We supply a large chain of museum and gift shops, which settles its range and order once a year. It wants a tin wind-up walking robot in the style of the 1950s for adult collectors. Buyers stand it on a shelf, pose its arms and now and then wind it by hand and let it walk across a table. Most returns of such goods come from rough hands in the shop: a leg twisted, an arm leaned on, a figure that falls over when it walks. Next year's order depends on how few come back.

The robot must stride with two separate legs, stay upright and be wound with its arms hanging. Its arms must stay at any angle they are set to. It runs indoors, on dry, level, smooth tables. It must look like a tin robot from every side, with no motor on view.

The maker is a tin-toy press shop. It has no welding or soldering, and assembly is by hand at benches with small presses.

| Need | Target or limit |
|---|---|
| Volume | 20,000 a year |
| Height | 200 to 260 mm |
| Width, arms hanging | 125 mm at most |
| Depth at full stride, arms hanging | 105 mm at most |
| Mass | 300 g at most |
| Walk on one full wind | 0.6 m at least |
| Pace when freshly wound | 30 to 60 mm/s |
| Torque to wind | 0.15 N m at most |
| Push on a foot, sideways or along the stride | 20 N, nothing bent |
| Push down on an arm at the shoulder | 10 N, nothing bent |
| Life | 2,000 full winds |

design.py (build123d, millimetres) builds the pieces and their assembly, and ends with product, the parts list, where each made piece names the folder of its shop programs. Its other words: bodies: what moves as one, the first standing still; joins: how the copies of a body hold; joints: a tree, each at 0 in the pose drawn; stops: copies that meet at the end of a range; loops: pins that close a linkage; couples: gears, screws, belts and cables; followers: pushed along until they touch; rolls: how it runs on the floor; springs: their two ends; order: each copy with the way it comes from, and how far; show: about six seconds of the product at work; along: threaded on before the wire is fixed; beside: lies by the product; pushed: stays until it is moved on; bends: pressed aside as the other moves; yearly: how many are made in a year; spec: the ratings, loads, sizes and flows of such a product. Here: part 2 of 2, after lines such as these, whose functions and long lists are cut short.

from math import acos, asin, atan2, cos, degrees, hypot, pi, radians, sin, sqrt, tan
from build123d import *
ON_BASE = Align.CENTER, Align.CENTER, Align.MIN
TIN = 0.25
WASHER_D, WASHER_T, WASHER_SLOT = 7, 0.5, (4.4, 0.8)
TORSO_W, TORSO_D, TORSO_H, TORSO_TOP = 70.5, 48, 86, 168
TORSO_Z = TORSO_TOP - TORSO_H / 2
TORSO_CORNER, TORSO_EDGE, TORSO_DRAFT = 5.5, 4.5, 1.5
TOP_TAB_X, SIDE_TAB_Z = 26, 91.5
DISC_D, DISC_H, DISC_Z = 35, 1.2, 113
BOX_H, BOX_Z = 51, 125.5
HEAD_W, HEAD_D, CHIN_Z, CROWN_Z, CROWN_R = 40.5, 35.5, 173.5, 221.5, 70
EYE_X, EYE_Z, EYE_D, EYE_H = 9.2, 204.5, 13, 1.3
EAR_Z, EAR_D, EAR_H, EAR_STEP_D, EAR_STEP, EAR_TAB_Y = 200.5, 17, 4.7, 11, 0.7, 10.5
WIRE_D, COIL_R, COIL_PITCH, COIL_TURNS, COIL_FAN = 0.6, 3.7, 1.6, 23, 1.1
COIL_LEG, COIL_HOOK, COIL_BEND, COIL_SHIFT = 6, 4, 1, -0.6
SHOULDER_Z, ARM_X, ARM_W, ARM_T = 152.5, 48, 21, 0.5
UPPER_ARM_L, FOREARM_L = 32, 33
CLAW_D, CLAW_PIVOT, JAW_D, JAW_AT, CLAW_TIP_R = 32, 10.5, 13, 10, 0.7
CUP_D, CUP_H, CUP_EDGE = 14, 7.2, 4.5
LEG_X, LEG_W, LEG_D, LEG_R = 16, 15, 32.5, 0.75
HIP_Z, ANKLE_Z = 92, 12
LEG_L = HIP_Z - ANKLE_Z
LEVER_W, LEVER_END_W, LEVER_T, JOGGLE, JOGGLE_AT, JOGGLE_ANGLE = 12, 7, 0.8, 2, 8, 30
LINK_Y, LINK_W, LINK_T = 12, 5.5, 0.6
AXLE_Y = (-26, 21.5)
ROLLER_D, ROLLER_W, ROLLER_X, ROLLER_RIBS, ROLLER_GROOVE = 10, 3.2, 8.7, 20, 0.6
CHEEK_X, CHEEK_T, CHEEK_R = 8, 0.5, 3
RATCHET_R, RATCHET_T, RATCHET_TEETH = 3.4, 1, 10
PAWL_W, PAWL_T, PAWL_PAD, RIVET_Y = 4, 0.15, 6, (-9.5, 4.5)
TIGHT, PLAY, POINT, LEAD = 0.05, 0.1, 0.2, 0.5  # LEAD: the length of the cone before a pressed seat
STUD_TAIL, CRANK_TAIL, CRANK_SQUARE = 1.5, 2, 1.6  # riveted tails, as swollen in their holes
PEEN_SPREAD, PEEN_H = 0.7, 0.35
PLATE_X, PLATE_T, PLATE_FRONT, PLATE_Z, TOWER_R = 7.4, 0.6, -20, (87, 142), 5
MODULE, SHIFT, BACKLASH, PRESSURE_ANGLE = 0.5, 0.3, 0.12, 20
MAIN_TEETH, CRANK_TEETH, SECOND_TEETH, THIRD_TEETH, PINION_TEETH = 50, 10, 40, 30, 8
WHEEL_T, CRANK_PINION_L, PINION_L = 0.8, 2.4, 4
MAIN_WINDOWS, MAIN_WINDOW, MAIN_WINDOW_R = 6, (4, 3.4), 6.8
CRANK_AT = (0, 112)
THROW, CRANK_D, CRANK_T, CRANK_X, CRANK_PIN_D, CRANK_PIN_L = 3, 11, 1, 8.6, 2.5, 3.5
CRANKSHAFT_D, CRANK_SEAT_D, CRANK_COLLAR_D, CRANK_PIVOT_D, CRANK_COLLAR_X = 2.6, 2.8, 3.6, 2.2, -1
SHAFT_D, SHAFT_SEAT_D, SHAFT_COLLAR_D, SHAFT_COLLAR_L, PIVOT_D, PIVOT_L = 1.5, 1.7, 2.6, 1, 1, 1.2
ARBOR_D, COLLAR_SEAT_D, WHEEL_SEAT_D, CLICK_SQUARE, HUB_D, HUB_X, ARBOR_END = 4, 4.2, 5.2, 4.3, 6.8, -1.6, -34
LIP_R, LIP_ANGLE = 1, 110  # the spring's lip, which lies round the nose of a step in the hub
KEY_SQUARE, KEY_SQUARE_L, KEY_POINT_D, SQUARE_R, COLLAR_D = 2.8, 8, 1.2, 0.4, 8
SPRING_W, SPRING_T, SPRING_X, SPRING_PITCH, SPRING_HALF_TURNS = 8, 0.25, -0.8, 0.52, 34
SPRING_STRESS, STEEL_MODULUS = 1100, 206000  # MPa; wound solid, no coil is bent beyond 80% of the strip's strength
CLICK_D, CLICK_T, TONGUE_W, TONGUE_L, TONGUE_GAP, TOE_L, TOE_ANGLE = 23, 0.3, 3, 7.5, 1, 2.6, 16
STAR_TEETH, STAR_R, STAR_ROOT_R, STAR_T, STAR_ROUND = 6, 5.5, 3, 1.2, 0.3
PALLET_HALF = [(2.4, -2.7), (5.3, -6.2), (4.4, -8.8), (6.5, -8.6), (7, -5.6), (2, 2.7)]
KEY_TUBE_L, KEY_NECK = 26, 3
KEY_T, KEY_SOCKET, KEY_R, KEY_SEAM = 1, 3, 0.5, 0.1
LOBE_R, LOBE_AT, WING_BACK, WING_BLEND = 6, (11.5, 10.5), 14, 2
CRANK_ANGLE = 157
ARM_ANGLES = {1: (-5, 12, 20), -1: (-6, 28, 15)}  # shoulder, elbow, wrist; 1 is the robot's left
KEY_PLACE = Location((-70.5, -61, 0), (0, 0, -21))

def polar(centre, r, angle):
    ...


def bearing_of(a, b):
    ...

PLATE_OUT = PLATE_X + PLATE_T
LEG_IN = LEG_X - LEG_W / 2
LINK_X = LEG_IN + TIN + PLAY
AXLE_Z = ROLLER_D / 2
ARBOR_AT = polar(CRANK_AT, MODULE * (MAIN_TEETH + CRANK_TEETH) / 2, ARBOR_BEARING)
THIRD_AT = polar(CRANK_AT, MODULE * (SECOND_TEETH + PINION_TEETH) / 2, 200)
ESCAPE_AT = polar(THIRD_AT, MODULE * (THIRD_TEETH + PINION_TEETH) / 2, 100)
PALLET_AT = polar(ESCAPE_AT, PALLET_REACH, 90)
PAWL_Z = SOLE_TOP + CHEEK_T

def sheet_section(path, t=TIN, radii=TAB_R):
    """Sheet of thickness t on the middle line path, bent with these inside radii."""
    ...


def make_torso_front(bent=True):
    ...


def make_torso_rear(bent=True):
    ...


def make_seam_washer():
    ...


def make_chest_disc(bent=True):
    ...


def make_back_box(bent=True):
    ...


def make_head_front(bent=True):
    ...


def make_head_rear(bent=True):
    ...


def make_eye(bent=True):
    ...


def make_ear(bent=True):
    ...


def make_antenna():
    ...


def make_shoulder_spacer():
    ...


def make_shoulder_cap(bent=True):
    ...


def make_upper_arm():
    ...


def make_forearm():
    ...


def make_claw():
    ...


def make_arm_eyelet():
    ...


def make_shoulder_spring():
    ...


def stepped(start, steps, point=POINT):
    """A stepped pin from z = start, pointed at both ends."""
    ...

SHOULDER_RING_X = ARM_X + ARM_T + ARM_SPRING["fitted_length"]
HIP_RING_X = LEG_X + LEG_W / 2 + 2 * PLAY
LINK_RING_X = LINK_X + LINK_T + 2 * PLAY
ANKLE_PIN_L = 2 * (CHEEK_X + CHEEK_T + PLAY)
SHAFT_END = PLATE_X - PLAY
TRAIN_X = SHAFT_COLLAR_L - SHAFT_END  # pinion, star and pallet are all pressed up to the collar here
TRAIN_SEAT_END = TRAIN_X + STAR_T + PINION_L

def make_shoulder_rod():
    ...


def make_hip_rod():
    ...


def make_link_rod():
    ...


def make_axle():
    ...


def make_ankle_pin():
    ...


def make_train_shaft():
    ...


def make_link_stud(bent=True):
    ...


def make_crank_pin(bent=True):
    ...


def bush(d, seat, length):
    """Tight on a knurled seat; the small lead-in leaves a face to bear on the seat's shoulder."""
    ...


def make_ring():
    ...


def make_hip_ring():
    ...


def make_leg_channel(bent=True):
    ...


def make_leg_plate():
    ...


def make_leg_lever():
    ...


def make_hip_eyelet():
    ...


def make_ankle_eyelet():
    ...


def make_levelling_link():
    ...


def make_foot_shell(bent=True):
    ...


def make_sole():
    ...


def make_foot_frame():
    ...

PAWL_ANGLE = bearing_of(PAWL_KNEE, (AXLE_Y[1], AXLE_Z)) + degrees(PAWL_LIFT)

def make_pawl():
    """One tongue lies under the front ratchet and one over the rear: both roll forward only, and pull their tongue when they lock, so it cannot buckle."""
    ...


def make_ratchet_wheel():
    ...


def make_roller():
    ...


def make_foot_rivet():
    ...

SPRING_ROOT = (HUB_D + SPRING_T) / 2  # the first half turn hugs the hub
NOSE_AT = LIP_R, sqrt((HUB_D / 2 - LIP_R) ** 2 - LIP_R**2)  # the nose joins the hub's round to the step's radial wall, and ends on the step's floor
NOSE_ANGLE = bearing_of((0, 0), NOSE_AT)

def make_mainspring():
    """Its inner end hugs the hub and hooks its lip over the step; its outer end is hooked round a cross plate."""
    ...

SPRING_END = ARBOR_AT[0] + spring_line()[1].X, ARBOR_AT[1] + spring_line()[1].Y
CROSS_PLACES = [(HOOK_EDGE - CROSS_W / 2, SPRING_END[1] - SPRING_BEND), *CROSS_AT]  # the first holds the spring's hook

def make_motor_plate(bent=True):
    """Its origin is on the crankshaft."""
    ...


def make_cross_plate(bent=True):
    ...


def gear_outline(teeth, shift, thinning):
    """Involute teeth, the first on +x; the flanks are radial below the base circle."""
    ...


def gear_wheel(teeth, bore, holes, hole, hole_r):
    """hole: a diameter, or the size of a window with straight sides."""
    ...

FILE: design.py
def make_main_wheel():
    return gear_wheel(MAIN_TEETH, WHEEL_SEAT_D + PLAY, MAIN_WINDOWS, MAIN_WINDOW, MAIN_WINDOW_R)


def make_second_wheel():
    return gear_wheel(SECOND_TEETH, CRANK_SEAT_D - TIGHT, 4, 3.5, 5.5)


def make_third_wheel():
    return gear_wheel(THIRD_TEETH, SHAFT_SEAT_D - TIGHT, 4, 2, 4)


def pinion(teeth, bore, length):
    """It is pressed on with its upper end first."""
    with BuildPart() as gear:
        with BuildSketch():
            add(gear_outline(teeth, SHIFT, 0))
        extrude(amount=length)
        with Locations((0, 0, length)):
            CounterSinkHole(bore / 2, bore / 2 + POINT, counter_sink_angle=90)
    return gear.part


def make_crank_pinion():
    return pinion(CRANK_TEETH, CRANK_SEAT_D - TIGHT, CRANK_PINION_L)


def make_train_pinion():
    return pinion(PINION_TEETH, SHAFT_SEAT_D - TIGHT, PINION_L)


def make_escape_wheel():
    with BuildPart() as wheel:
        with BuildSketch() as star:
            Polygon(*[polar((0, 0), STAR_ROOT_R if k % 2 else STAR_R, 180 * k / STAR_TEETH) for k in range(2 * STAR_TEETH)], align=None)
            fillet(star.vertices(), STAR_ROUND)
            Circle((SHAFT_SEAT_D - TIGHT) / 2, mode=Mode.SUBTRACT)
        extrude(amount=STAR_T)
    return wheel.part


def make_pallet():
    """Rocks astride two and a half teeth of the escape wheel; its inertia sets the pace."""
    with BuildPart() as pallet:
        with BuildSketch() as anchor:
            Polygon(*PALLET_HALF, *[(-x, y) for x, y in PALLET_HALF[::-1]], align=None)
            fillet(anchor.vertices(), STAR_ROUND)
            Circle((SHAFT_SEAT_D - TIGHT) / 2, mode=Mode.SUBTRACT)
        extrude(amount=STAR_T)
    return pallet.part


WHEEL_X = HUB_X - CLICK_T - PLAY / 2 - WHEEL_T  # the main wheel's far face
COLLAR_X = WHEEL_X - PLAY / 2  # the shoulder that the collar is pressed up to
COLLAR_L = COLLAR_X + SHAFT_END
ARBOR = ARBOR_END, [
    ((KEY_POINT_D, ARBOR_D), ARBOR_END + (ARBOR_D - KEY_POINT_D) / 2),  # the point centres the key
    (ARBOR_D, -SHAFT_END),
    ((ARBOR_D, COLLAR_SEAT_D), LEAD - SHAFT_END),
    (COLLAR_SEAT_D, COLLAR_X),
    (WHEEL_SEAT_D, HUB_X),
    (HUB_D, SHAFT_END),
    (ARBOR_D, SHAFT_END + PIVOT_L - POINT),
    ((ARBOR_D, ARBOR_D - 2 * POINT), SHAFT_END + PIVOT_L),
]
ARBOR_SQUARES = (KEY_SQUARE, ARBOR_END, ARBOR_END + KEY_SQUARE_L), (CLICK_SQUARE, COLLAR_X, HUB_X)


def make_arbor():
    """z is the robot's x: key square, journal, the collar's seat, a square that drives the click and on whose round corners the wheel turns, hub, pivot."""
    with BuildPart() as arbor:
        add(stepped(*ARBOR, point=0))
        for side, low, high in ARBOR_SQUARES:
            with BuildSketch(Plane.XY.offset(low)):
                Circle(HUB_D)
                RectangleRounded(side, side, SQUARE_R, mode=Mode.SUBTRACT)
            extrude(amount=high - low, mode=Mode.SUBTRACT)
        with BuildSketch(Plane.XY.offset(HUB_X)):  # the step for the spring's lip stays above both journals; milled, not nicked in the header
            with Locations(NOSE_AT):
                Polygon((-HUB_D, 0), (0, 0), polar((0, 0), HUB_D, NOSE_ANGLE), (-HUB_D, HUB_D), align=None)
                Circle(LIP_R, mode=Mode.SUBTRACT)
        extrude(amount=SHAFT_END - HUB_X, mode=Mode.SUBTRACT)
    return arbor.part


def make_arbor_collar():
    """Shuts wheel and click in against the hub with PLAY in all, whatever the end play between the plates."""
    return bush(COLLAR_D, COLLAR_SEAT_D, COLLAR_L)


TONGUE_TIP = MAIN_WINDOW[1] / 2 - PLAY / 2  # past the middle of its window
TOE_KNEE = TOE_L * cos(radians(TOE_ANGLE)) - TONGUE_TIP
TONGUE_ROOT = TOE_KNEE + TONGUE_L - TOE_L


def click_outline(tongue):
    """The disc, with this length of each tongue lying flat between two slits; their round ends leave no notch at its root."""
    slit, spacing = TONGUE_L + TONGUE_GAP, TONGUE_W + TONGUE_GAP
    with BuildSketch() as outline:
        Circle(CLICK_D / 2)
        RectangleRounded(CLICK_SQUARE + PLAY, CLICK_SQUARE + PLAY, SQUARE_R, mode=Mode.SUBTRACT)
        with PolarLocations(MAIN_WINDOW_R, 2):
            with Locations((0, TONGUE_ROOT - slit / 2)):
                with GridLocations(spacing, 0, 2, 1):
                    SlotOverall(slit, TONGUE_GAP, rotation=90, mode=Mode.SUBTRACT)
            with Locations((0, TONGUE_ROOT - tongue)):
                Rectangle(spacing, slit - tongue, align=(Align.CENTER, Align.MAX), mode=Mode.SUBTRACT)
    return outline.sketch


def make_click():
    """Each tongue lies flat on the main wheel and dips its toe into a window: it rides out as the key winds, and drives with its whole edge."""
    knee = TOE_KNEE, CLICK_T / 2
    with BuildPart() as tongue:
        with BuildSketch(Plane.YZ):
            add(sheet_section([(TONGUE_ROOT, knee[1]), knee, polar(knee, TOE_L, 180 + TOE_ANGLE)], CLICK_T, 5 * CLICK_T))
        extrude(amount=TONGUE_W / 2, both=True)
    with BuildPart() as click:
        with BuildSketch():
            add(click_outline(TONGUE_GAP))
        extrude(amount=CLICK_T)
        with PolarLocations(MAIN_WINDOW_R, 2):
            add(tongue.part)
    return click.part


PINION_X = CRANK_COLLAR_X - CRANK_PINION_L  # the crank pinion's far face, against which the second wheel is pressed
CRANKSHAFT = -CRANK_X, [
    (CRANK_PIVOT_D, -SHAFT_END),
    (CRANKSHAFT_D, PINION_X - WHEEL_T - LEAD),
    ((CRANKSHAFT_D, CRANK_SEAT_D), PINION_X - WHEEL_T),
    (CRANK_SEAT_D, CRANK_COLLAR_X),
    (CRANK_COLLAR_D, CRANK_COLLAR_X + SHAFT_COLLAR_L),
    (CRANK_SEAT_D, SHAFT_END),
    (CRANK_PIVOT_D, CRANK_X),
]


def make_crankshaft(bent=True):
    """Its square ends set the cranks half a turn apart, and are peened over them."""
    peen = CRANK_SQUARE + PEEN_SPREAD
    length = (CRANK_T * CRANK_SQUARE**2 + PEEN_H * pi * peen**2 / 4) / (CRANK_SQUARE - PLAY) ** 2
    side, length = (CRANK_SQUARE, CRANK_T) if bent else (CRANK_SQUARE - PLAY, length)
    with BuildPart() as shaft:
        with BuildSketch(Plane.XY.offset(CRANK_X)):
            Rectangle(side, side)
        extrude(amount=length)
        if bent:
            with Locations((0, 0, CRANK_X + CRANK_T)):
                Cylinder(peen / 2, PEEN_H, align=ON_BASE)
        mirror(about=Plane.XY)
        add(stepped(*CRANKSHAFT, point=0))
    return shaft.part


def make_crank_disc():
    with BuildPart() as disc:
        with BuildSketch():
            Circle(CRANK_D / 2)
            Rectangle(CRANK_SQUARE, CRANK_SQUARE, mode=Mode.SUBTRACT)
            with Locations((0, THROW)):
                Circle(CRANK_TAIL / 2, mode=Mode.SUBTRACT)
        extrude(amount=CRANK_T)
    return disc.part


# ---------------------------------------------------------------- key: the wing lies on z = 0 along +x, the socket along -x

KEY_HALF = KEY_SOCKET / 2 + KEY_T
KEY_ROOT = -KEY_HALF, KEY_SOCKET / 2 - KEY_R  # the socket's floor, from its free edge to the first bend, carries the wing


def key_wing():
    with BuildSketch() as wing:
        Polygon((KEY_NECK, -KEY_HALF), (LOBE_AT[0] - LOBE_R / 2, -LOBE_AT[1] - LOBE_R / 2), (WING_BACK, -LOBE_AT[1]), (WING_BACK, LOBE_AT[1]), (LOBE_AT[0] - LOBE_R / 2, LOBE_AT[1] + LOBE_R / 2), (KEY_NECK, KEY_HALF), align=None)
        for side in (-1, 1):
            lobe, root = (LOBE_AT[0], side * LOBE_AT[1]), (KEY_NECK, side * KEY_HALF)
            reach = hypot(lobe[0] - root[0], lobe[1] - root[1])
            touch = polar(root, sqrt(reach**2 - LOBE_R**2), bearing_of(root, lobe) + side * degrees(asin(LOBE_R / reach)))
            Polygon(*[root, lobe, touch][::side], align=None)
            with Locations(lobe):
                Circle(LOBE_R)
        Polygon((0, KEY_ROOT[0]), (KEY_NECK, -KEY_HALF), (KEY_NECK, KEY_HALF), (0, KEY_ROOT[1]), align=None)
        fillet([v for v in wing.vertices() if abs(v.X - WING_BACK) < PLAY and abs(v.Y) < LOBE_AT[1]], WING_BLEND)
    return wing.sketch


def make_key():
    """The socket is wrapped one way round and closes on its floor, which leaves the neck as wide as it can be."""
    y, low, high = KEY_HALF - KEY_T / 2, KEY_T / 2, 2 * KEY_HALF - KEY_T / 2
    with BuildPart() as key:
        with BuildSketch(Plane.YZ):
            add(sheet_section([(-KEY_HALF, low), (y, low), (y, high), (-y, high), (-y, KEY_T + KEY_SEAM)], KEY_T, KEY_R))
        extrude(amount=-KEY_TUBE_L)
        with BuildSketch():
            add(key_wing())
        extrude(amount=KEY_T)
    return key.part


# ---------------------------------------------------------------- places

SIDES = {1: "left", -1: "right"}


def across(x, at, angle=0, side=1):
    """Stands a flat piece at x and (y, z), with its z along the robot's x (outward on this side), turned about +x."""
    return Location((side * x, *at), (angle, 0, 0)) * Plane((0, 0, 0), x_dir=(0, side, 0), z_dir=(side, 0, 0)).location


def facing(way, x, out, z):
    """Stands a pressing this far out from the seam, toward the front (way -1) or the back (1)."""
    return Plane((x, way * out, z), x_dir=(-way, 0, 0), z_dir=(0, way, 0)).location


def hanging(at, length, angle):
    return polar(at, length, angle - 90)


def meshed(wheel_at, wheel_angle, wheel_teeth, pinion_at, pinion_teeth):
    """The angle at which a pinion's gap meets the wheel's tooth."""
    line = bearing_of(wheel_at, pinion_at)
    return line + 180 + 180 / pinion_teeth - (wheel_angle - line) * wheel_teeth / pinion_teeth


HIP_AT, LINK_AT, SHOULDER_AT = (0, HIP_Z), (LINK_Y, HIP_Z), (0, SHOULDER_Z)
THROW_ANGLE = {1: CRANK_ANGLE, -1: CRANK_ANGLE + 180}
PIN_AT = {s: polar(CRANK_AT, THROW, 90 + THROW_ANGLE[s]) for s in SIDES}
HIP_ANGLE = {s: bearing_of(HIP_AT, PIN_AT[s]) - 90 for s in SIDES}
ANKLE_AT = {s: hanging(HIP_AT, LEG_L, HIP_ANGLE[s]) for s in SIDES}
STUD_AT = {s: hanging(LINK_AT, LEG_L, HIP_ANGLE[s]) for s in SIDES}
AXLES = [(s, (ANKLE_AT[s][0] + y, ANKLE_AT[s][1] - ANKLE_Z + AXLE_Z), a) for s in SIDES for y, a in zip(AXLE_Y, (-90, 90 + PAWL_ANGLE))]
ARM_TURN = {s: [sum(ARM_ANGLES[s][: k + 1]) for k in range(3)] for s in SIDES}
ELBOW_AT = {s: hanging(SHOULDER_AT, UPPER_ARM_L, ARM_TURN[s][0]) for s in SIDES}
WRIST_AT = {s: hanging(ELBOW_AT[s], FOREARM_L, ARM_TURN[s][1]) for s in SIDES}


def on_foot(side, y=0, z=0):
    return Location((side * LEG_X, ANKLE_AT[side][0] + y, ANKLE_AT[side][1] - ANKLE_Z + z))


if __name__ == "__main__":
    washer, eye, ear, ring, axle, roller = make_seam_washer(), make_eye(), make_ear(), make_ring(), make_axle(), make_roller()
    spacer, cap, upper_arm, forearm, claw = make_shoulder_spacer(), make_shoulder_cap(), make_upper_arm(), make_forearm(), make_claw()
    arm_eyelet, hip_eyelet, ankle_eyelet, foot_rivet = make_arm_eyelet(), make_hip_eyelet(), make_ankle_eyelet(), make_foot_rivet()
    shoulder_spring, hip_ring = make_shoulder_spring(), make_hip_ring()
    channel, leg_plate, lever, link = make_leg_channel(), make_leg_plate(), make_leg_lever(), make_levelling_link()
    foot_shell, sole, foot_frame, pawl, ratchet = make_foot_shell(), make_sole(), make_foot_frame(), make_pawl(), make_ratchet_wheel()
    motor_plate, cross_plate, train_shaft, train_pinion = make_motor_plate(), make_cross_plate(), make_train_shaft(), make_train_pinion()
    crank_disc, crank_pin, ankle_pin, link_stud = make_crank_disc(), make_crank_pin(), make_ankle_pin(), make_link_stud()
    assembly = Compound(children=[
        facing(-1, 0, 0, TORSO_Z) * make_torso_front(),  # Torso front-1
        facing(1, 0, 0, TORSO_Z) * make_torso_rear(),  # Torso rear-1
        facing(-1, 0, TORSO_D / 2, DISC_Z) * make_chest_disc(),  # Chest disc-1
        facing(1, 0, TORSO_D / 2, BOX_Z) * make_back_box(),  # Back box-1
        facing(-1, 0, 0, TORSO_TOP) * make_head_front(),  # Head front-1
        facing(1, 0, 0, TORSO_TOP) * make_head_rear(),  # Head rear-1
        *[Location((x, 0, z)) * washer for x, z in ((TOP_TAB_X, TORSO_TOP), (-TOP_TAB_X, TORSO_TOP), (0, CROWN_Z))],  # Seam washer
        *[across(TORSO_W / 2, (0, SIDE_TAB_Z), 90, s) * washer for s in SIDES],  # Seam washer
        *[facing(-1, s * EYE_X, HEAD_D / 2, EYE_Z) * Rot(Z=90) * eye for s in SIDES],  # Eye
        *[across(HEAD_W / 2, (0, EAR_Z), 0, s) * ear for s in SIDES],  # Ear
        Location((COIL_SHIFT, 0, CROWN_Z + WASHER_T + TIN + WIRE_D / 2)) * make_antenna(),  # Antenna-1
        across(0, SHOULDER_AT) * make_shoulder_rod(),  # Shoulder rod-1
        *[across(TORSO_W / 2, SHOULDER_AT, 0, s) * spacer for s in SIDES],  # Shoulder spacer
        *[across(ARM_X, SHOULDER_AT, ARM_TURN[s][0], s) * upper_arm for s in SIDES],  # Upper arm
        *[across(ARM_X + ARM_T, SHOULDER_AT, 0, s) * shoulder_spring for s in SIDES],  # Shoulder spring
        *[across(SHOULDER_RING_X, SHOULDER_AT, 0, s) * ring for s in SIDES],  # Ring
        *[across(ARM_X + ARM_T, SHOULDER_AT, ARM_TURN[s][0] + 90, s) * cap for s in SIDES],  # Shoulder cap
        *[across(ARM_X + ARM_T, ELBOW_AT[s], ARM_TURN[s][1], s) * forearm for s in SIDES],  # Forearm
        *[across(ARM_X + 2 * ARM_T, WRIST_AT[s], ARM_TURN[s][2], s) * claw for s in SIDES],  # Claw
        *[across(ARM_X + 2 * ARM_T, ELBOW_AT[s], 0, s) * arm_eyelet for s in SIDES],  # Arm eyelet
        *[across(ARM_X + 3 * ARM_T, WRIST_AT[s], 0, s) * arm_eyelet for s in SIDES],  # Arm eyelet
        *[across(x, CRANK_AT) * motor_plate for x in (PLATE_X, -PLATE_OUT)],  # Motor plate
        *[Location((0, *at)) * cross_plate for at in CROSS_PLACES],  # Cross plate
        across(0, ARBOR_AT) * make_arbor(),  # Arbor-1
        across(SPRING_X, ARBOR_AT) * make_mainspring(),  # Mainspring-1
        across(HUB_X - CLICK_T, ARBOR_AT) * make_click(),  # Click-1
        across(WHEEL_X, ARBOR_AT) * make_main_wheel(),  # Main wheel-1
        across(-SHAFT_END, ARBOR_AT) * make_arbor_collar(),  # Arbor collar-1
        across(0, CRANK_AT, CRANK_ANGLE) * make_crankshaft(),  # Crankshaft-1
        across(PINION_X, CRANK_AT, meshed(ARBOR_AT, 0, MAIN_TEETH, CRANK_AT, CRANK_TEETH)) * make_crank_pinion(),  # Crank pinion-1
        across(PINION_X - WHEEL_T, CRANK_AT) * make_second_wheel(),  # Second wheel-1
        *[across(0, at) * train_shaft for at in (THIRD_AT, ESCAPE_AT, PALLET_AT)],  # Train shaft
        across(-TRAIN_X - PINION_L, THIRD_AT, meshed(CRANK_AT, 0, SECOND_TEETH, THIRD_AT, PINION_TEETH), -1) * train_pinion,  # Train pinion-1
        across(TRAIN_X + PINION_L, THIRD_AT) * make_third_wheel(),  # Third wheel-1
        across(-TRAIN_SEAT_END, ESCAPE_AT, meshed(THIRD_AT, 0, THIRD_TEETH, ESCAPE_AT, PINION_TEETH), -1) * train_pinion,  # Train pinion-2
        across(TRAIN_X, ESCAPE_AT) * make_escape_wheel(),  # Escape wheel-1
        across(TRAIN_X, PALLET_AT) * make_pallet(),  # Pallet-1
        *[across(CRANK_X, CRANK_AT, THROW_ANGLE[s], s) * crank_disc for s in SIDES],  # Crank disc
        *[across(-CRANK_X - CRANK_T, PIN_AT[s], 0, -s) * crank_pin for s in SIDES],  # Crank pin
        across(0, HIP_AT) * make_hip_rod(),  # Hip rod-1
        across(0, LINK_AT) * make_link_rod(),  # Link rod-1
        *[across(HIP_RING_X, HIP_AT, 0, s) * hip_ring for s in SIDES],  # Hip ring
        *[across(LINK_RING_X, LINK_AT, 0, s) * ring for s in SIDES],  # Ring
        *[across(LEG_IN, HIP_AT, HIP_ANGLE[s], s) * channel for s in SIDES],  # Leg channel
        *[across(LEG_IN, HIP_AT, HIP_ANGLE[s], s) * leg_plate for s in SIDES],  # Leg plate
        *[across(LEG_IN + TIN, HIP_AT, HIP_ANGLE[s], s) * lever for s in SIDES],  # Leg lever
        *[across(-LEG_IN, HIP_AT, 0, -s) * hip_eyelet for s in SIDES],  # Hip eyelet
        *[across(-LEG_IN, ANKLE_AT[s], 0, -s) * ankle_eyelet for s in SIDES],  # Ankle eyelet
        *[across(LINK_X, LINK_AT, HIP_ANGLE[s], s) * link for s in SIDES],  # Levelling link
        *[across(CHEEK_X - LEG_X, STUD_AT[s], 0, -s) * link_stud for s in SIDES],  # Link stud
        *[across(LEG_X - CHEEK_X - CHEEK_T, ANKLE_AT[s], 0, s) * ankle_pin for s in SIDES],  # Ankle pin
        *[across(LEG_X - CHEEK_X - CHEEK_T + ANKLE_PIN_L, ANKLE_AT[s], 0, s) * ring for s in SIDES],  # Ring
        *[on_foot(s) * foot_shell for s in SIDES],  # Foot shell
        *[on_foot(s) * sole for s in SIDES],  # Sole
        *[on_foot(s) * foot_frame for s in SIDES],  # Foot frame
        *[on_foot(s) * pawl for s in SIDES],  # Pawl
        *[on_foot(s, y, PAWL_Z + PAWL_T) * foot_rivet for s in SIDES for y in RIVET_Y],  # Foot rivet
        *[across(s * LEG_X, at) * axle for s, at, _ in AXLES],  # Axle
        *[across(s * LEG_X - RATCHET_T / 2, at, angle) * ratchet for s, at, angle in AXLES],  # Ratchet wheel
        *[across(s * LEG_X + x, at) * roller for s, at, _ in AXLES for x in (ROLLER_X, -ROLLER_X - ROLLER_W)],  # Roller
        KEY_PLACE * make_key(),  # Key-1
    ])


# ---------------------------------------------------------------- the product

X, Y, Z, MINUS_X, MINUS_Y, MINUS_Z = [1, 0, 0], [0, 1, 0], [0, 0, 1], [-1, 0, 0], [0, -1, 0], [0, 0, -1]
GREY, RED, BRIGHT = "#6f8ea3 paint", "#e02a1e paint", "zinc steel"
SHEET, WIRE = "steel DC01", "cold-heading steel C10C"  # the shells are tinplate: DC01, tinned and lacquered as flat sheet before it is pressed
MADE = {  # material, finish, and whether tabs or tails are closed after fitting
    "Torso front": (SHEET, GREY, True),
    "Torso rear": (SHEET, GREY, True),
    "Seam washer": (SHEET, BRIGHT, False),
    "Chest disc": (SHEET, RED, True),
    "Back box": (SHEET, "#2b2a28 paint", True),
    "Head front": (SHEET, GREY, True),
    "Head rear": (SHEET, GREY, True),
    "Eye": (SHEET, "white paint", True),
    "Ear": (SHEET, RED, True),
    "Antenna": ("spring steel", "blackened steel", False),
    "Shoulder rod": (WIRE, BRIGHT, False),
    "Shoulder spacer": (SHEET, GREY, False),
    "Shoulder spring": ("spring steel", "blackened steel", False),
    "Shoulder cap": (SHEET, RED, True),
    "Upper arm": (SHEET, "nickel", False),
    "Forearm": (SHEET, "nickel", False),
    "Claw": (SHEET, RED, False),
    "Ring": ("brass C260", "brass", False),
    "Motor plate": (SHEET, BRIGHT, True),
    "Cross plate": (SHEET, BRIGHT, True),
    "Arbor": (WIRE, BRIGHT, False),
    "Arbor collar": ("brass C260", "brass", False),
    "Mainspring": ("spring steel", "blackened steel", False),
    "Click": ("spring steel", "blackened steel", False),
    "Main wheel": (SHEET, BRIGHT, False),
    "Crankshaft": (WIRE, BRIGHT, True),
    "Crank pinion": ("brass C360", "brass", False),
    "Second wheel": (SHEET, BRIGHT, False),
    "Train shaft": (WIRE, BRIGHT, False),
    "Train pinion": ("brass C360", "brass", False),
    "Third wheel": (SHEET, BRIGHT, False),
    "Escape wheel": (SHEET, BRIGHT, False),
    "Pallet": (SHEET, BRIGHT, False),
    "Crank disc": (SHEET, BRIGHT, False),
    "Crank pin": ("brass C260", "brass", True),
    "Hip rod": (WIRE, BRIGHT, False),
    "Hip ring": ("brass C260", "brass", False),
    "Link rod": (WIRE, BRIGHT, False),
    "Leg channel": (SHEET, GREY, True),
    "Leg plate": (SHEET, GREY, False),
    "Leg lever": (SHEET, BRIGHT, False),
    "Levelling link": (SHEET, BRIGHT, False),
    "Link stud": (WIRE, BRIGHT, True),
    "Ankle pin": (WIRE, BRIGHT, False),
    "Foot shell": (SHEET, GREY, True),
    "Sole": (SHEET, RED, False),
    "Foot frame": (SHEET, BRIGHT, False),
    "Pawl": ("phosphor bronze", "phosphor bronze", False),
    "Axle": (WIRE, BRIGHT, False),
    "Ratchet wheel": (SHEET, BRIGHT, False),
    "Roller": ("rubber NR", "black rubber", False),
    "Key": (SHEET, "#c9b46a zinc steel", False),  # case-hardened, for the sake of its neck
}
pieces = {name: {"folder": name.lower().replace(" ", "_"), "material": material, "finish": finish, **({"set": True} if closed else {})} for name, (material, finish, closed) in MADE.items()}
for name in ("Antenna", "Mainspring", "Click", "Pawl"):
    pieces[name]["flexible"] = True
pieces["Arm eyelet"] = {"bought": "eyelet 5 x 2.5, flange 9, brass", "material": "brass", "finish": "brass", "grams": 0.25, "set": True}
pieces["Hip eyelet"] = {"bought": "eyelet 4.6 x 2.5, flange 7, brass", "material": "brass", "finish": "brass", "grams": 0.12, "set": True}

pieces["Ankle eyelet"] = {"bought": "eyelet 2.6 x 2, flange 4.5, brass", "material": "brass", "finish": "brass", "grams": 0.05, "set": True}
pieces["Foot rivet"] = {"bought": "tubular rivet 2 x 0.3 x 2.5, DIN 7340, steel", "material": "zinc steel", "finish": "zinc steel", "grams": 0.04, "set": True}


def put(copies, way=None, travel=None):
    return {"put": copies if isinstance(copies, list) else [copies], **({"from": way, "travel": travel} if way else {})}


def group(name, *steps):
    return {"group": name, "steps": list(steps)}


def hinge(name, on, moves, x, at, **more):
    return {"name": name, "type": "hinge", "on": on, "moves": moves, "at": [x, *at], "axis": X, **more}


def elbow_stops(side):
    """How far the elbow folds each way from its pose, and whether claw or forearm then meets the shoulder cap."""
    _, elbow, wrist = ARM_ANGLES[side]
    claw = polar((FOREARM_L, 0), CLAW_PIVOT, wrist)
    reach, lead = hypot(*claw), bearing_of((0, 0), claw)
    by_claw = 180 - degrees(acos((UPPER_ARM_L**2 + reach**2 - ((CLAW_D + CUP_D) / 2) ** 2) / (2 * UPPER_ARM_L * reach)))
    by_forearm = 180 - degrees(asin((ARM_W + CUP_D) / 2 / UPPER_ARM_L))
    first = {way: min((by_claw - way * lead, "Claw"), (by_forearm, "Forearm")) for way in (-1, 1)}
    return [(way * angle - elbow, piece) for way, (angle, piece) in first.items()]


# The ankle pins and the hip and link rods float in their holes; each is counted with one body
bodies = {
    "frame": ["Torso rear-1"],
    "main wheel": ["Main wheel-1"],
    "arbor": ["Arbor-1", "Click-1", "Arbor collar-1"],
    "crank": ["Crankshaft-1", "Crank pinion-1", "Second wheel-1", "Crank disc-1", "Crank disc-2", "Crank pin-1", "Crank pin-2"],
    "third shaft": ["Train shaft-1", "Train pinion-1", "Third wheel-1"],
    "escape shaft": ["Train shaft-2", "Train pinion-2", "Escape wheel-1"],
    "pallet": ["Train shaft-3", "Pallet-1"],
}
joints = [
    hinge("crank", "frame", "crank", 0, CRANK_AT),
    hinge("main wheel", "frame", "main wheel", WHEEL_X, ARBOR_AT),
    hinge("wind", "main wheel", "arbor", WHEEL_X, ARBOR_AT),
    hinge("third shaft", "frame", "third shaft", 0, THIRD_AT),
    hinge("escape shaft", "frame", "escape shaft", 0, ESCAPE_AT),
    hinge("pallet", "frame", "pallet", 0, PALLET_AT, range=[-9, 9]),  # it has no stops: the teeth turn its horns back at about this angle
]
# Each "press" is on a knurl that is rolled on the shaft and not drawn
joins = [
    ["Arbor collar-1", "Arbor-1", "press"],
    ["Crank pinion-1", "Crankshaft-1", "press"],
    ["Second wheel-1", "Crankshaft-1", "press"],
    ["Train pinion-1", "Train shaft-1", "press"],
    ["Third wheel-1", "Train shaft-1", "press"],
    ["Train pinion-2", "Train shaft-2", "press"],
    ["Escape wheel-1", "Train shaft-2", "press"],
    ["Pallet-1", "Train shaft-3", "press"],
    *[[f"Cross plate-{n}", f"Motor plate-{k}", "stake"] for n in (1, 2, 3) for k in (1, 2)],
    *[[f"Torso {half}-1", f"Seam washer-{n}", "stake"] for half in ("front", "rear") for n in (1, 2, 4, 5)],
    *[[f"Head {half}-1", "Seam washer-3", "stake"] for half in ("front", "rear")],
    ["Head rear-1", "Torso rear-1", "stake"],
    ["Chest disc-1", "Torso front-1", "crimp"],
    ["Back box-1", "Torso rear-1", "crimp"],
]
loops, stops, wheels, arm_springs, bends, limb_steps, arm_steps = [], [], [], [], [["Click-1", "Main wheel-1"]], [], []
for n, (s, side) in enumerate(SIDES.items(), 1):
    out, inward, up_leg = [s, 0, 0], [-s, 0, 0], [0, *polar((0, 0), 1, 90 + HIP_ANGLE[s])]
    pair, eyelets = (2 * n - 1, 2 * n), [f"Hip eyelet-{n}", f"Ankle eyelet-{n}"]
    bodies |= {
        f"{side} leg": [f"Leg channel-{n}", f"Leg plate-{n}", f"Leg lever-{n}", *eyelets],
        f"{side} link": [f"Levelling link-{n}"],
        f"{side} foot": [f"{p}-{n}" for p in ("Foot frame", "Foot shell", "Sole", "Pawl", "Link stud", "Ankle pin")] + [f"Ring-{n + 4}", *[f"Foot rivet-{k}" for k in pair]],
        f"{side} upper arm": [f"Upper arm-{n}", f"Shoulder cap-{n}", f"Arm eyelet-{n}"],
        f"{side} forearm": [f"Forearm-{n}", f"Arm eyelet-{n + 2}"],
        f"{side} claw": [f"Claw-{n}"],
    }
    fold = elbow_stops(s)  # for the wrist as it stands; turned away, the claw lets the elbow fold until the forearm meets the cap
    joints += [
        hinge(f"{side} hip", "frame", f"{side} leg", s * LEG_X, HIP_AT),
        hinge(f"{side} ankle", f"{side} leg", f"{side} foot", s * LEG_X, ANKLE_AT[s]),
        hinge(f"{side} link", "frame", f"{side} link", s * LINK_X, LINK_AT),
        hinge(f"{side} shoulder", "frame", f"{side} upper arm", s * ARM_X, SHOULDER_AT, holds_by=[f"Shoulder spring-{n}", f"Upper arm-{n}"]),
        hinge(f"{side} elbow", f"{side} upper arm", f"{side} forearm", s * ARM_X, ELBOW_AT[s], range=[at for at, _ in fold], holds_by=[f"Arm eyelet-{n}", f"Forearm-{n}"]),
        hinge(f"{side} wrist", f"{side} forearm", f"{side} claw", s * ARM_X, WRIST_AT[s], holds_by=[f"Arm eyelet-{n + 2}", f"Claw-{n}"]),
    ]
    arm_springs.append({"copy": f"Shoulder spring-{n}", "from": ["frame", [s * SHOULDER_RING_X, *SHOULDER_AT]], "to": [f"{side} upper arm", [s * (ARM_X + ARM_T), *SHOULDER_AT]]})
    stops += [{"joint": f"{side} elbow", "at": at, "between": [f"{piece}-{n}", f"Shoulder cap-{n}"]} for at, piece in fold]
    loops += [
        {"between": [f"{side} leg", "crank"], "type": "slot", "at": [s * (LEG_IN + TIN + JOGGLE), *PIN_AT[s]], "axis": X, "along": up_leg},
        {"between": [f"{side} link", f"{side} foot"], "at": [s * LINK_X, *STUD_AT[s]], "axis": X},
    ]
    joins += [
        ["Crankshaft-1", f"Crank disc-{n}", "stake"],
        [f"Crank pin-{n}", f"Crank disc-{n}", "stake"],
        ["Shoulder rod-1", f"Motor plate-{n}", "press"],
        [f"Motor plate-{n}", "Torso rear-1", "stake"],
        [f"Ring-{n}", "Shoulder rod-1", "press"],
        [f"Hip ring-{n}", "Hip rod-1", "press"],
        [f"Ring-{n + 2}", "Link rod-1", "press"],
        [f"Ring-{n + 4}", f"Ankle pin-{n}", "press"],
        [f"Eye-{n}", "Head front-1", "crimp"],
        [f"Ear-{n}", "Head front-1", "stake"],
        [f"Shoulder cap-{n}", f"Upper arm-{n}", "stake"],
        [f"Arm eyelet-{n}", f"Upper arm-{n}", "stake"],
        [f"Arm eyelet-{n + 2}", f"Forearm-{n}", "stake"],
        [f"Leg channel-{n}", f"Leg plate-{n}", "stake"],
        *[[copy, f"Leg {p}-{n}", "stake"] for copy in eyelets for p in ("lever", "plate")],
        *[[f"Foot rivet-{k}", f"{p}-{n}", "stake"] for k in pair for p in ("Sole", "Foot frame", "Pawl")],
        [f"Link stud-{n}", f"Foot frame-{n}", "stake"],
        [f"Foot shell-{n}", f"Sole-{n}", "stake"],
    ]
    roller_steps = []
    for k, end in zip(pair, ("toe", "heel")):
        name, rollers = f"{side} {end} rollers", [f"Roller-{2 * k - 1}", f"Roller-{2 * k}"]
        bodies[name] = [f"Axle-{k}", f"Ratchet wheel-{k}", *rollers]
        joints.append(hinge(name, f"{side} foot", name, s * LEG_X, AXLES[k - 1][1]))
        joins += [[copy, f"Axle-{k}", "press"] for copy in bodies[name][1:]]
        wheels.append([name, rollers[0]])
        bends.append([f"Pawl-{n}", f"Ratchet wheel-{k}"])
        roller_steps += [put(f"Ratchet wheel-{k}", Z if end == "toe" else MINUS_Z, 15), put(f"Axle-{k}", X, 30), put(rollers[0], X, 6), put(rollers[1], MINUS_X, 6)]
    limb_steps += [
        group(f"{side} leg shell", put(f"Leg plate-{n}"), put(f"Leg lever-{n}", out, 10), put(eyelets, inward, 5), put(f"Leg channel-{n}", out, 10)),
        group(
            f"{side} leg",
            put(f"Foot frame-{n}"),
            put(f"Pawl-{n}", Z, 20),
            *roller_steps,
            put(f"Sole-{n}", MINUS_Z, 10),
            put([f"Foot rivet-{k}" for k in pair], Z, 20),
            put(f"Levelling link-{n}", Z, 20),
            put(f"Link stud-{n}", out, 5),
            put(f"@{side} leg shell", up_leg, 90),
            put(f"Ankle pin-{n}", inward, 25),
            put(f"Ring-{n + 4}", out, 5),
            {"put": [f"Foot shell-{n}"], "path": [[0, 0, 4], [120 * v for v in up_leg]]},
        ),
        put(f"@{side} leg", out, 35),
        put([f"Hip ring-{n}", f"Ring-{n + 2}"], out, 20),
    ]
    arm_steps += [
        group(f"{side} arm", put(f"Upper arm-{n}"), put(f"Forearm-{n}", out, 5), put(f"Claw-{n}", out, 5), put([f"Arm eyelet-{n}", f"Arm eyelet-{n + 2}"], out, 5)),
        put(f"@{side} arm", out, 10),
        put(f"Shoulder spring-{n}", out, 10),
        put(f"Ring-{n}", out, 10),
        put(f"Shoulder cap-{n}", out, 10),
    ]

order = [
    group("arbor", put("Arbor-1"), put("Click-1", MINUS_X, 40), put("Main wheel-1", MINUS_X, 40), put("Arbor collar-1", MINUS_X, 40), put("Mainspring-1", X, 12)),
    group("crankshaft", put("Crankshaft-1"), put("Crank pinion-1", MINUS_X, 12), put("Second wheel-1", MINUS_X, 12)),
    group("third shaft", put("Train shaft-1"), put("Train pinion-1", X, 16), put("Third wheel-1", X, 16)),
    group("escape shaft", put("Train shaft-2"), put("Escape wheel-1", X, 16), put("Train pinion-2", X, 16)),
    group("pallet", put("Train shaft-3"), put("Pallet-1", X, 16)),
    put("Motor plate-1"),
    put([f"Cross plate-{n}" for n in (1, 2, 3)], MINUS_X, 10),
    put("Shoulder rod-1", MINUS_X, 50),
    *[put(f"@{name}", MINUS_X, 25) for name in ("arbor", "third shaft", "crankshaft", "escape shaft", "pallet")],
    put("Motor plate-2", MINUS_X, 50),
    *[step for n, s in enumerate(SIDES, 1) for step in (group(f"crank {n}", put(f"Crank disc-{n}"), put(f"Crank pin-{n}", [s, 0, 0], 5)), put(f"@crank {n}", [s, 0, 0], 5))],
    put(["Hip rod-1", "Link rod-1"], X, 40),
    *limb_steps,
    put("Shoulder spacer-1", X, 20),
    put("Shoulder spacer-2", MINUS_X, 20),
    group(
        "head",
        put("Head front-1"),
        put(["Eye-1", "Eye-2"], MINUS_Y, 5),
        put("Ear-1", X, 10),
        put("Ear-2", MINUS_X, 10),
        put("Antenna-1", Y, 15),
        put("Head rear-1", Y, 15),
        put("Seam washer-3", Z, 10),  # the coil is sprung forward while the crown's tabs are spread
    ),
    group("back", put("Torso rear-1"), put("@head", Z, 10)),
    put("@back", Y, 50),
    put("Back box-1", Y, 10),
    group("chest", put("Torso front-1"), put("Chest disc-1", MINUS_Y, 5)),
    put("@chest", [0, *polar((0, 0), 1, 180 + TORSO_DRAFT)], 40),  # along its own top, which slides under the neck
    put(["Seam washer-1", "Seam washer-2"], Z, 5),
    put("Seam washer-4", X, 6),
    put("Seam washer-5", MINUS_X, 6),
    *arm_steps,
    put("Key-1", Z, 10),
]


def walk(turns, step=45):

    def foot(side, crank):
        pin = polar(CRANK_AT, THROW, 90 + THROW_ANGLE[side] + crank)
        return hanging(HIP_AT, LEG_L, bearing_of(HIP_AT, pin) - 90)[0]

    moves, gained = [], 0
    for crank in range(step, 360 * turns + 1, step):
        gained += max(foot(s, crank) - foot(s, crank - step) for s in SIDES)
        moves.append({"move": {"crank": crank, "roll": round(gained, 1)}, "seconds": step / 6 / CRANK_RPM, "steady": True})
    return moves


TRAIN_EFFICIENCY = 0.8
CRANK_RPM = 60  # as the pallet's inertia lets it run; the pace falls as the spring runs down
SPRING_TORQUE = SPRING_STRESS * SPRING_W * SPRING_T**2 / 6 / 1000  # N m, fully wound
CRANK_TORQUE = TRAIN_EFFICIENCY * SPRING_TORQUE * CRANK_TEETH / MAIN_TEETH

product = {
    "name": "Tin wind-up walking robot toy",
    "yearly": 20000,
    "pieces": pieces,
    "bodies": bodies,
    "joins": joins,
    "joints": joints,
    "stops": stops,
    "loops": loops,
    "couples": [
        {"follows": "main wheel", "drive": "crank", "ratio": -CRANK_TEETH / MAIN_TEETH, "between": ["Main wheel-1", "Crank pinion-1"]},
        {"follows": "third shaft", "drive": "crank", "ratio": -SECOND_TEETH / PINION_TEETH, "between": ["Train pinion-1", "Second wheel-1"]},
        {"follows": "escape shaft", "drive": "third shaft", "ratio": -THIRD_TEETH / PINION_TEETH, "between": ["Train pinion-2", "Third wheel-1"]},
    ],
    "followers": [{"joint": "pallet", "between": ["Pallet-1", "Escape wheel-1"], "pushed": True}],
    # The mainspring is drawn run down; wound, its coils lie close round the arbor
    "springs": [
        {"copy": "Mainspring-1", "from": ["frame", [SPRING_X + SPRING_W / 2, *SPRING_END]], "to": ["arbor", [SPRING_X + SPRING_W / 2, *polar(ARBOR_AT, SPRING_ROOT, 90)]]},
        *arm_springs,
    ],
    "bends": bends,
    "rolls": {"along": MINUS_Y, "wheels": wheels},
    "beside": ["Key-1"],
    "order": order,
    "show": [
        {"move": {"left shoulder": -25, "right shoulder": -35, "left elbow": -55, "right elbow": -75, "left wrist": -20, "right wrist": -15}, "seconds": 1.2},
        {"move": {"wind": 360}, "seconds": 0.6},
        *walk(4),
    ],
    # The wound spring is the only supply: there is no controller, and no cable, board or sensor.
    "spec": {
        "size": [None, None, 230],
        "grams": 250,
        "loads": [{"joint": "crank", "newton_metres": round(CRANK_TORQUE, 3)}],
    },
}
